Home cooks and small kitchens that grind their own meat need burger patties of one diameter, flat and firm enough to turn on a grill. Shaping by hand is slow and the edges crack. They need a hand-operated burger patty press. The cook weighs a portion, sets the press over it on a board, usually between two papers, and pushes down with the palm. Portions vary from one meal to the next, and nobody wants to adjust anything between them.

Patties sometimes stick. The cook must then be able to lift the press and push the patty out with the same hand, without touching the meat. Once released, the press must go back to its open position by itself.

It lives in a kitchen drawer and is washed in a dishwasher, with salt, fat and strong detergent. Surfaces that touch meat must have no open slots.

| Target | Value |
|---|---|
| Patty diameter, to suit a 100 mm bun | 95 to 105 mm |
| Portions, without adjustment | 100 to 180 g |
| Height, open | at most 160 mm |
| Width over everything | at most 115 mm |
| Mass | at most 360 g |
| Palm push, no lasting bend | 200 N |
| One-handed squeeze to free a patty, no lasting bend | 200 N |
| Push-out | patty fully clear of the mould |
| Effort with no meat | at most 30 N, with self-return |
| Meat squeezed past the pressing face | no scraping between patties |
| Cleaning | no tools, at most 6 loose items |
| Life | 30,000 presses |
| Food contact | Regulation (EC) 1935/2004 |
| Volume | 50,000 a year |
| Factory cost | at most €4.50 |

# The design

The bun fixes the mould at about 100 mm bore. Each millimetre of patty then holds roughly 8 g, so 100 g comes out 12.5 mm thick and 180 g comes out 22.5 mm. If the meat itself ends the stroke, the portion sets the thickness and I need no adjuster.

There are two load cases. On the board, 200 N goes from the palm straight down into the meat. In the air, the same 200 N is squeezed between thumb and fingers, and the press has to carry it internally.

**One hand has to push the patty out**

The cheapest layout is a ring and a loose pressing plate with a knob. It loses because it takes a second hand to push out a patty, and nothing brings the plate back. I choose a captive plunger: a disc on a rod, guided in a tube that stands on a bridge across the ring, with a spring under a palm cap.

The fingers need something to pull against. Handles beside the ring would add about 30 mm on each side, giving 160 mm against the 115 mm allowed. Fingers can't hook under the bridge, because the disc rests against it, and from the ring's lower rim to the top of the cap is a reach of 142 mm. Two small wings at the top of the guide tube cut the reach to 64 mm and stay inside the ring's outline. The gap between bridge and wings is 30.5 mm, enough for a gloved finger.

**Height is paid for twice**

Every millimetre of ring height adds a millimetre of stroke, and so another millimetre of rod and spring above the guide. A ball of 180 g is about 70 mm across. A ring of 72 mm would swallow it, but the press would then stand about 196 mm high. The 160 mm limit allows a ring of about 54 mm, which still won't take the 57 mm ball of a 100 g portion. So the cook pats the ball down first in any case, and I settle on 45 mm. That leaves 43.5 mm under the disc, nearly twice the thickest patty, and an overall height of 142 mm.

**Keeping the disc off the wall**

The disc is 99 mm in a 100.4 mm bore, a gap of 0.7 mm all round. It lets air out and should hold meat back. The rod has 0.2 mm of play in its guide. If the bridge alone were the guide, 2.5 mm thick, that play would let the disc swing 0.1 + 0.2 × 45/2.5 = 3.7 mm at the lower rim, and it would jam. The tube is 35 mm long, with 34.2 mm of bore between its chamfers, so the swing is 0.1 + 0.2 × 45.6/34.2 = 0.37 mm, or 0.43 mm with the thinnest h9 bar. The disc's seat on the rod adds 0.05 mm. About 0.2 mm remains for welding errors.

**The spring is also the lower stop**

The spring has 14 active coils of 1 mm wire, 12.5 mm outside. Its rate is Gd⁴/8D³n = 70,000/(8 × 11.5³ × 14) = 0.41 N/mm. It is 69 mm long when free and 61.2 mm as fitted, so it lifts with 3.2 N against a plunger weight of 1.6 N. With the disc at the lower rim it pushes 21 N. Ten coils would save 4 mm of height, but the force would rise to about 29 N and the nominal shear stress from about 625 to 840 MPa, which is bad for life.

The disc's face reaches the lower rim after 43.5 mm. The spring closes solid at 44.2 mm, with 0.8 mm of the disc's edge still inside the ring, so the disc always finds its way back. A rigid stop would need a sleeve hanging from the cap around the spring: one more piece and one more slot to clean. I accept the solid spring, and its wire and coil count must be held closely. Its play on the rod is half a wire, which keeps the closed coils stacked.

**Steel, and how much of it**

Bare die-cast aluminium would make a light frame, but dishwasher detergent attacks it. I use 304 stainless throughout, so all welds are like to like and nothing needs plating. The cost aim keeps me to tube, strip and bar stock with little cutting.

The ring is cut from thin welded tube, 102 mm outside with a 0.8 mm wall. A 1.5 mm wall would add almost 80 g and break the mass limit. Its rims are plain.

The disc is blanked from 1.5 mm strip, hole and rim in one stroke so that they are concentric. With 200 N spread evenly and the disc held rigid by its weld, the moment at the rod is W/4π × (2 ln(49.5/5) − 0.73) = 61 N·mm/mm, and 6M/t² gives 163 MPa. Annealed 304 yields at about 205 MPa. At 1 mm the stress would be about 370 MPa.

The wings are blanked from 2 mm strip. The worst section is 8.5 mm from the axis and 10.6 mm wide: 100 N × 10 mm over 10.6 × 2²/6 = 141 MPa. In 1.5 mm strip it would be 250 MPa.

The bridge is 25 × 2.5 mm strip, pierced and parted in one die. Its ends are ground down to 1 mm at the edge, close to the thickness of the ring they are welded to.

The guide tube is turned from drawn tube. Two 14 mm lips set bridge and wings square and then melt into the weld beads.

The rod is 10 mm bright bar, polished but left at its drawn size. Grinding it would cost money on every piece, so I put the running play in the reamed bore instead. An 8 mm rod would leave no end face around the 8 mm recess that clears the cap's stud.

The cap is drawn from 1.2 mm strip, 42 mm across. A turned knob would start as a thick slice of 42 mm bar, with more steel and more machine time. The only bought part is an M6 × 10 stainless weld stud, fixed inside the cap by capacitor discharge. The cap bears on the rod's end, so the palm's force bypasses the thread.

**Putting it together**

The tube goes into the bridge and the wings go onto the tube. Both joints are laser welded all round on both sides, and then the bore is reamed, because welding pulls it. The ring is rounded on a plug whose pin stands in the reamed bore, and the bridge is welded to it at both ends. The disc is welded right through on the rod's spigot, dressed flush, and sealed on the back with a small fillet that the guide's lower chamfer clears. The plunger goes up from below, the spring drops over the rod, and the cap screws down by hand. The stud enters the rod's recess before the cap touches the spring.

**Check against the brief**

- Patty diameter: met, 100.4 mm mould for 95 to 105 mm.
- Portions: met, 12.5 to 22.5 mm thick with no adjustment. Balls must be patted down first.
- Height and width: met, 142 and 102 mm.
- Mass: met, about 320 g of the 360 g allowed.
- Palm push: met for an even load, with 163 MPa in the disc and, by the same sum with radii of 21 and 4.7 mm in 1.2 mm strip, about 150 MPa in the cap, against 205 MPa. A hard lump well off centre can still bend the disc. This isn't solved: the worst offset has to be worked out, and the disc thickened or ribbed to suit.
- One-handed squeeze: met in the wings, at 141 MPa; to be tested in the bridge and the closed spring. When the plunger bottoms on the spring, the force closes through the wings and the bridge is spared. A patty that resists loads the bridge, and so does a hand that holds the ring instead of the wings. At 200 N its bending stress beside the tube averages about 167 MPa, with higher peaks, so there is little in hand. That stays open: the peaks have to be worked out, and the bridge made thicker if they pass yield.
- Push-out: not met if thick wire and high-stacking spring ends come together, and to be tested. At nominal sizes the disc's face ends 0.7 mm past the rim. The closed spring stacks 17 wires high, so wire 0.02 mm too thick takes up 0.34 mm, and 0.7 − 0.34 = 0.36 mm remains. A rod 0.4 mm shorter would leave the face 0.04 mm short of the rim. With wire 0.02 mm too thin, 0.46 mm of the disc's edge stays in the ring. Unground spring ends can stack up to half a wire higher, which is more than that 0.36 mm and would leave the face 0.14 mm short. So closed springs must be measured, and the tolerances of ring, tube and rod added, before the rod's length is fixed; the model doesn't allow for these yet.
- Effort and return: met, 21 N at most against a limit of 30 N, and 0.41 × 7.8 = 3.2 N of lift against 1.6 N of weight.
- Meat past the disc: to be tested with the 0.7 mm gap.
- Cleaning: met, 4 items where 6 are allowed, and no tools. The rod has no flats, so the cook unscrews the cap while gripping the disc, and the blind thread needs rinsing.
- Dishwasher: not shown. Salt can pit 304, most easily at heat-tinted welds, so these must be pickled and samples put through salty washes before release.
- Life: to be tested, including the spring closed solid under a hard thumb.
- No slots at the meat: to be tested on welded samples; the fixed seats there are welded shut.
- Food contact: to be tested.
- Volume: the processes suit 50,000 a year; line rates are to be tested.
- Factory cost: not costed; steel, welding and polishing must be priced against €4.50 before release. Stock sections, the unturned shank of the rod and the drawn cap serve it.

One more trade-off: the bridge lies on a plain rim, so only the welding plug centres it. That plug has to stay accurate.

design.py (build123d, millimetres) builds the pieces and their assembly, and ends with product, the parts list, where each made piece names the folder of its shop programs. Its other words: bodies: what moves as one, the first standing still; joins: how the copies of a body hold; joints: a tree, each at 0 in the pose drawn; lifted: off the floor for this move; stops: copies that meet at the end of a range; springs: their two ends; order: each copy with the way it comes from, and how far; show: about six seconds of the product at work; yearly: how many are made in a year; spec: the ratings, loads, sizes and flows of such a product; turn: leaves its place by turning.

FILE: design.py
from math import cos, radians, sin, tan

from build123d import *


HEIGHT = 142.4  # sets the rod's length, so that the disc's face passes the rim even with spring wire 0.02 too thick

RING_D = 102
RING_H = 45
RING_WALL = 0.8
RIM_BREAK = 0.2

BRIDGE_W = 25
BRIDGE_T = 2.5
BRIDGE_BEVEL = 1.5  # both ends slope down to the welds on the rim

SEAT_PLAY = 0.1  # of a turned end in its punched hole

ROD_D = 10  # bright bar h9, left as drawn
ROD_PLAY = 0.2  # in the bore, so that the rod stays stock bar
ROD_CHAMFER = 0.3

GUIDE_D = 12.5
GUIDE_L = 35
GUIDE_BORE = ROD_D + ROD_PLAY  # reamed after welding
GUIDE_SEAT = GUIDE_D + SEAT_PLAY  # in bridge and wings; the tube ends flush with each
GUIDE_MOUTH = 0.2  # upper chamfer
GUIDE_RELIEF = 0.6  # lower chamfer: leads the rod in, and clears the seal weld at its foot
LIP_D = 14  # two lips: shoulders that set bridge and wings square and apart, then melt into the weld beads
LIP_LAND = 0.2
LIP_H = LIP_LAND + (LIP_D - GUIDE_D) / 2

WING_SPAN = 50
WING_T = 2
WING_HUB_D = 19
WING_LOBE_R = 6.5
WING_TAPER = 15  # degrees a side, from lobe to waist
WING_WAIST_R = 5

DISC_D = 99
DISC_T = 1.5
DISC_HOLE = 9

CAP_D = 42
CAP_H = 5.5
CAP_R = 4.5
CAP_FLARE = 15  # degrees
CAP_T = 1.2  # a hollow shell

STUD_M = 6  # weld stud ISO 13918 PT, M6 x 10, inside the cap
STUD_PITCH = 1
STUD_L = 10
STUD_FLANGE_D = 7.5
STUD_FLANGE_H = 1
STUD_NECK_L = 2

SPIGOT_D = DISC_HOLE - SEAT_PLAY  # centres the disc; its shoulder is narrow enough to melt into the welds
RECESS_D = 8  # clears the flange of the ISO 13918 stud, so that the cap bears on the rod's end
RECESS_H = STUD_NECK_L  # keeps the rod's thread off the stud's run-out; the drill's cone leads the stud in
THREAD_L = 12  # M6 x 1, from the rod's end; the stud engages 7
TAP_DRILL_D = STUD_M - STUD_PITCH
TAP_DRILL_L = THREAD_L + 3 * STUD_PITCH
DRILL_POINT = 140  # degrees

SPRING_D = 12.5
SPRING_WIRE = 1  # twice its play on the rod, so that closed coils can't ride over each other
SPRING_COILS = 14  # active, 0.41 N/mm
SPRING_FREE = 69  # 3.2 N at rest against the plunger's 1.6 N; 21 N and 630 MPa when solid, so it takes no set
SPRING_SOLID = (SPRING_COILS + 3) * SPRING_WIRE  # ends closed, not ground

GUIDE_TOP = RING_H + GUIDE_L
CAP_SEAT = HEIGHT - CAP_T
ROD_L = CAP_SEAT - RING_H  # from the disc's back to the cap
SPRING_L = CAP_SEAT - GUIDE_TOP
STROKE = RING_H - DISC_T  # until the disc's face is level with the lower rim
FULL_STROKE = SPRING_L - SPRING_SOLID  # off the board, until the spring is solid: the face is past the rim, and 0.8 of the disc's edge stays in the ring
PALM_N = 200
FINGER_N = PALM_N / 2  # under each wing

UP = (Align.CENTER, Align.CENTER, Align.MIN)
DOWN = (Align.CENTER, Align.CENTER, Align.MAX)


def make_ring():
    with BuildPart() as ring:
        Cylinder(RING_D / 2, RING_H, align=UP)
        Hole(RING_D / 2 - RING_WALL)
        chamfer(ring.edges().filter_by(GeomType.CIRCLE), RIM_BREAK)
    return ring.part


def make_bridge():
    with BuildPart() as bridge:
        Cylinder(RING_D / 2, BRIDGE_T, align=UP)
        chamfer(bridge.edges().sort_by(Axis.Z)[-1], BRIDGE_BEVEL)
        with BuildSketch():
            Rectangle(2 * RING_D, BRIDGE_W)
        extrude(amount=BRIDGE_T, mode=Mode.INTERSECT)
        Hole(GUIDE_SEAT / 2)
    return bridge.part


def make_guide_tube():
    with BuildPart() as tube:
        Cylinder(GUIDE_D / 2, GUIDE_L, align=UP)
        with BuildSketch(Plane.XZ):
            for seat, way in ((BRIDGE_T, 1), (GUIDE_L - WING_T, -1)):  # the upper lip lies under the wings' hub
                lip = [(GUIDE_D / 2, seat), (LIP_D / 2, seat), (LIP_D / 2, seat + way * LIP_LAND), (GUIDE_D / 2, seat + way * LIP_H)]
                Polygon(*lip[::way], align=None)
        revolve(axis=Axis.Z)
        Hole(GUIDE_BORE / 2)
        lower, upper = tube.edges().filter_by(GeomType.CIRCLE).group_by(SortBy.RADIUS)[0].sort_by(Axis.Z)
        chamfer(lower, GUIDE_RELIEF)
        chamfer(upper, GUIDE_MOUTH)
    return tube.part


def make_wings():
    taper = radians(WING_TAPER)
    x, y = WING_SPAN / 2 - WING_LOBE_R * (1 + sin(taper)), WING_LOBE_R * cos(taper)  # where flank meets lobe
    root = y - x * tan(taper)
    with BuildPart() as wings:
        with BuildSketch() as plan:
            with BuildLine():
                Polyline((x, y), (0, root), (0, -root), (x, -y))
                ThreePointArc((x, -y), (WING_SPAN / 2, 0), (x, y))
            make_face()
            mirror(about=Plane.YZ)
            Circle(WING_HUB_D / 2)
            fillet(plan.vertices().sort_by_distance((0, 0, 0))[:4], WING_WAIST_R)
        extrude(amount=WING_T)
        Hole(GUIDE_SEAT / 2)
    return wings.part


def make_disc():
    with BuildPart() as disc:
        Cylinder(DISC_D / 2, DISC_T, align=UP)
        Hole(DISC_HOLE / 2)
    return disc.part


def point_length(d):
    return d / 2 / tan(radians(DRILL_POINT / 2))


def make_rod():
    with BuildPart() as rod:
        Cylinder(ROD_D / 2, ROD_L, align=UP)
        chamfer(rod.edges().sort_by(Axis.Z)[-1], ROD_CHAMFER)
        with BuildSketch():
            Circle(SPIGOT_D / 2)
        extrude(amount=-DISC_T)
        with Locations((0, 0, ROD_L)):
            Hole(STUD_M / 2, THREAD_L)
        for d, depth in ((RECESS_D, RECESS_H), (TAP_DRILL_D, TAP_DRILL_L)):
            with Locations((0, 0, ROD_L - depth)):
                Cylinder(d / 2, depth, align=UP, mode=Mode.SUBTRACT)
                Cone(0, d / 2, point_length(d), align=DOWN, mode=Mode.SUBTRACT)
    return rod.part


def make_spring():
    with BuildPart() as spring:
        Cylinder(SPRING_D / 2, SPRING_L, align=UP)
        Hole(SPRING_D / 2 - SPRING_WIRE)
    return spring.part


def make_cap():
    with BuildPart() as cap:
        Cone(CAP_D / 2, CAP_D / 2 - CAP_H * tan(radians(CAP_FLARE)), CAP_H, align=UP)
        fillet(cap.edges().sort_by(Axis.Z)[-1], CAP_R)
        offset(amount=-CAP_T, openings=cap.faces().sort_by(Axis.Z)[0])
    return cap.part


def make_weld_stud():
    with BuildPart() as stud:
        Cylinder(STUD_FLANGE_D / 2, STUD_FLANGE_H, align=UP)
        chamfer(stud.edges().group_by(Axis.Z)[-1], STUD_FLANGE_H / 4)
        Cylinder((STUD_M - 0.65 * STUD_PITCH) / 2, STUD_NECK_L, align=UP)  # the rolled thread runs out here
        with Locations((0, 0, STUD_NECK_L)):
            Cylinder(STUD_M / 2, STUD_L - STUD_NECK_L, align=UP)
        chamfer(stud.edges().group_by(Axis.Z)[-1], 0.6 * STUD_PITCH)
    return stud.part


if __name__ == "__main__":
    assembly = Compound(children=[
        Location((0, 0, 0)) * make_ring(),  # Ring-1
        Location((0, 0, RING_H)) * make_bridge(),  # Bridge-1
        Location((0, 0, RING_H)) * make_guide_tube(),  # Guide tube-1
        Location((0, 0, GUIDE_TOP - WING_T)) * make_wings(),  # Wings-1
        Location((0, 0, RING_H - DISC_T)) * make_disc(),  # Disc-1
        Location((0, 0, RING_H)) * make_rod(),  # Rod-1
        Location((0, 0, GUIDE_TOP)) * make_spring(),  # Spring-1
        Location((0, 0, HEIGHT - CAP_H)) * make_cap(),  # Cap-1
        Location((0, 0, CAP_SEAT), (180, 0, 0)) * make_weld_stud(),  # Weld stud-1
    ])

MATERIAL = "stainless steel 304"
BRUSHED = {"material": MATERIAL, "finish": "brushed stainless steel"}
POLISHED = {"material": MATERIAL, "finish": "polished stainless steel"}

product = {
    "name": "Burger patty press",
    "yearly": 50000,
    "pieces": {
        "Ring": {"folder": "ring", **BRUSHED},
        "Bridge": {"folder": "bridge", **BRUSHED},
        "Guide tube": {"folder": "guide_tube", **BRUSHED},
        "Wings": {"folder": "wings", **BRUSHED},
        "Disc": {"folder": "disc", **POLISHED},
        "Rod": {"folder": "rod", **POLISHED},
        "Spring": {"folder": "spring", "material": MATERIAL, "finish": "stainless steel"},
        "Cap": {"folder": "cap", **POLISHED},
        "Weld stud": {"bought": "weld stud M6 x 10, ISO 13918 PT, stainless A2-50", "material": MATERIAL, "finish": "stainless steel", "grams": 2,
                      "threads": [{"male": True, "d": STUD_M, "pitch": STUD_PITCH, "from": [0, 0, STUD_NECK_L], "to": [0, 0, STUD_L]}]},
    },
    "bodies": {"frame": ["Ring-1", "Bridge-1", "Guide tube-1", "Wings-1"],
               "plunger": ["Disc-1", "Rod-1", "Cap-1", "Weld stud-1"]},  # the cap is hand tight, and unscrews for washing
    "joins": [
        ["Bridge-1", "Ring-1", "weld"],  # laser, right through the rim at both ends, on a plug that rounds the ring and has a pin in the reamed guide; dressed flush
        ["Guide tube-1", "Bridge-1", "weld"],  # laser, all round on both sides: the bead at the foot, and the flush end, dressed flat, so no slot stays open
        ["Wings-1", "Guide tube-1", "weld"],  # laser, all round on both sides; the flush end is dressed flat as the spring's seat
        ["Rod-1", "Disc-1", "weld"],  # laser, right through from the food face and dressed flush; a 0.4 fillet seals the shoulder on the back
        ["Weld stud-1", "Cap-1", "weld"],  # capacitor discharge
    ],
    # On the board the meat ends the stroke, or the board itself. Lifted to eject, the plunger goes on until the spring is solid.
    "joints": [{"name": "press", "type": "turn-slide", "on": "frame", "moves": "plunger",
                "at": [0, 0, GUIDE_TOP], "axis": [0, 0, -1], "range": {"slide": [0, FULL_STROKE], "turn": [-180, 180]}, "lifted": True}],  # it turns without end
    "stops": [{"joint": "press.slide", "at": 0, "between": ["Disc-1", "Bridge-1"]}],  # the lower stop is the solid spring between cap and wings
    "springs": [{"copy": "Spring-1", "from": ["frame", [0, 0, GUIDE_TOP]], "to": ["plunger", [0, 0, CAP_SEAT]]}],
    "order": [
        {"group": "guide", "steps": [
            {"put": ["Bridge-1"]},
            {"put": ["Guide tube-1"], "from": [0, 0, 1], "travel": 10},
            {"put": ["Wings-1"], "from": [0, 0, 1], "travel": 10}]},  # each against its lip; welded, then reamed
        {"group": "plunger", "steps": [{"put": ["Disc-1"]}, {"put": ["Rod-1"], "from": [0, 0, 1], "travel": 10}]},
        {"group": "knob", "steps": [{"put": ["Cap-1"]}, {"put": ["Weld stud-1"], "from": [0, 0, -1], "travel": 15}]},
        {"put": ["Ring-1"]},
        {"put": ["@guide"], "from": [0, 0, 1], "travel": 20},
        {"put": ["@plunger"], "from": [0, 0, -1], "travel": 145},
        {"put": ["Spring-1"], "from": [0, 0, 1], "travel": 70},  # it goes on at its free length, and the cap presses it down
        {"put": ["@knob"], "from": [0, 0, 1], "travel": 20},  # screwed on by hand while the disc is held
    ],
    "show": [
        {"move": {"press.slide": 30}, "seconds": 1.5},
        {"move": {"press.slide": 0}, "seconds": 1},
        {"move": {"press.slide": STROKE}, "seconds": 2},  # down to the lower rim, as for ejecting
        {"move": {"press.slide": 0}, "seconds": 1.5},
    ],
    "spec": {"size": [RING_D, RING_D, HEIGHT], "grams": 320,
             "work": [{"drive": "press.slide", "by": "hand", "out": "press.slide", "travel": FULL_STROKE, "newtons": 80}],
             "loads": [{"joint": "press.slide", "newtons": PALM_N},
                       *[{"on": "Wings-1", "newtons": FINGER_N, "way": [0, 0, 1],
                          "at": [side * (WING_SPAN / 2 - WING_LOBE_R), 0, GUIDE_TOP - WING_T]} for side in (1, -1)]]},
}
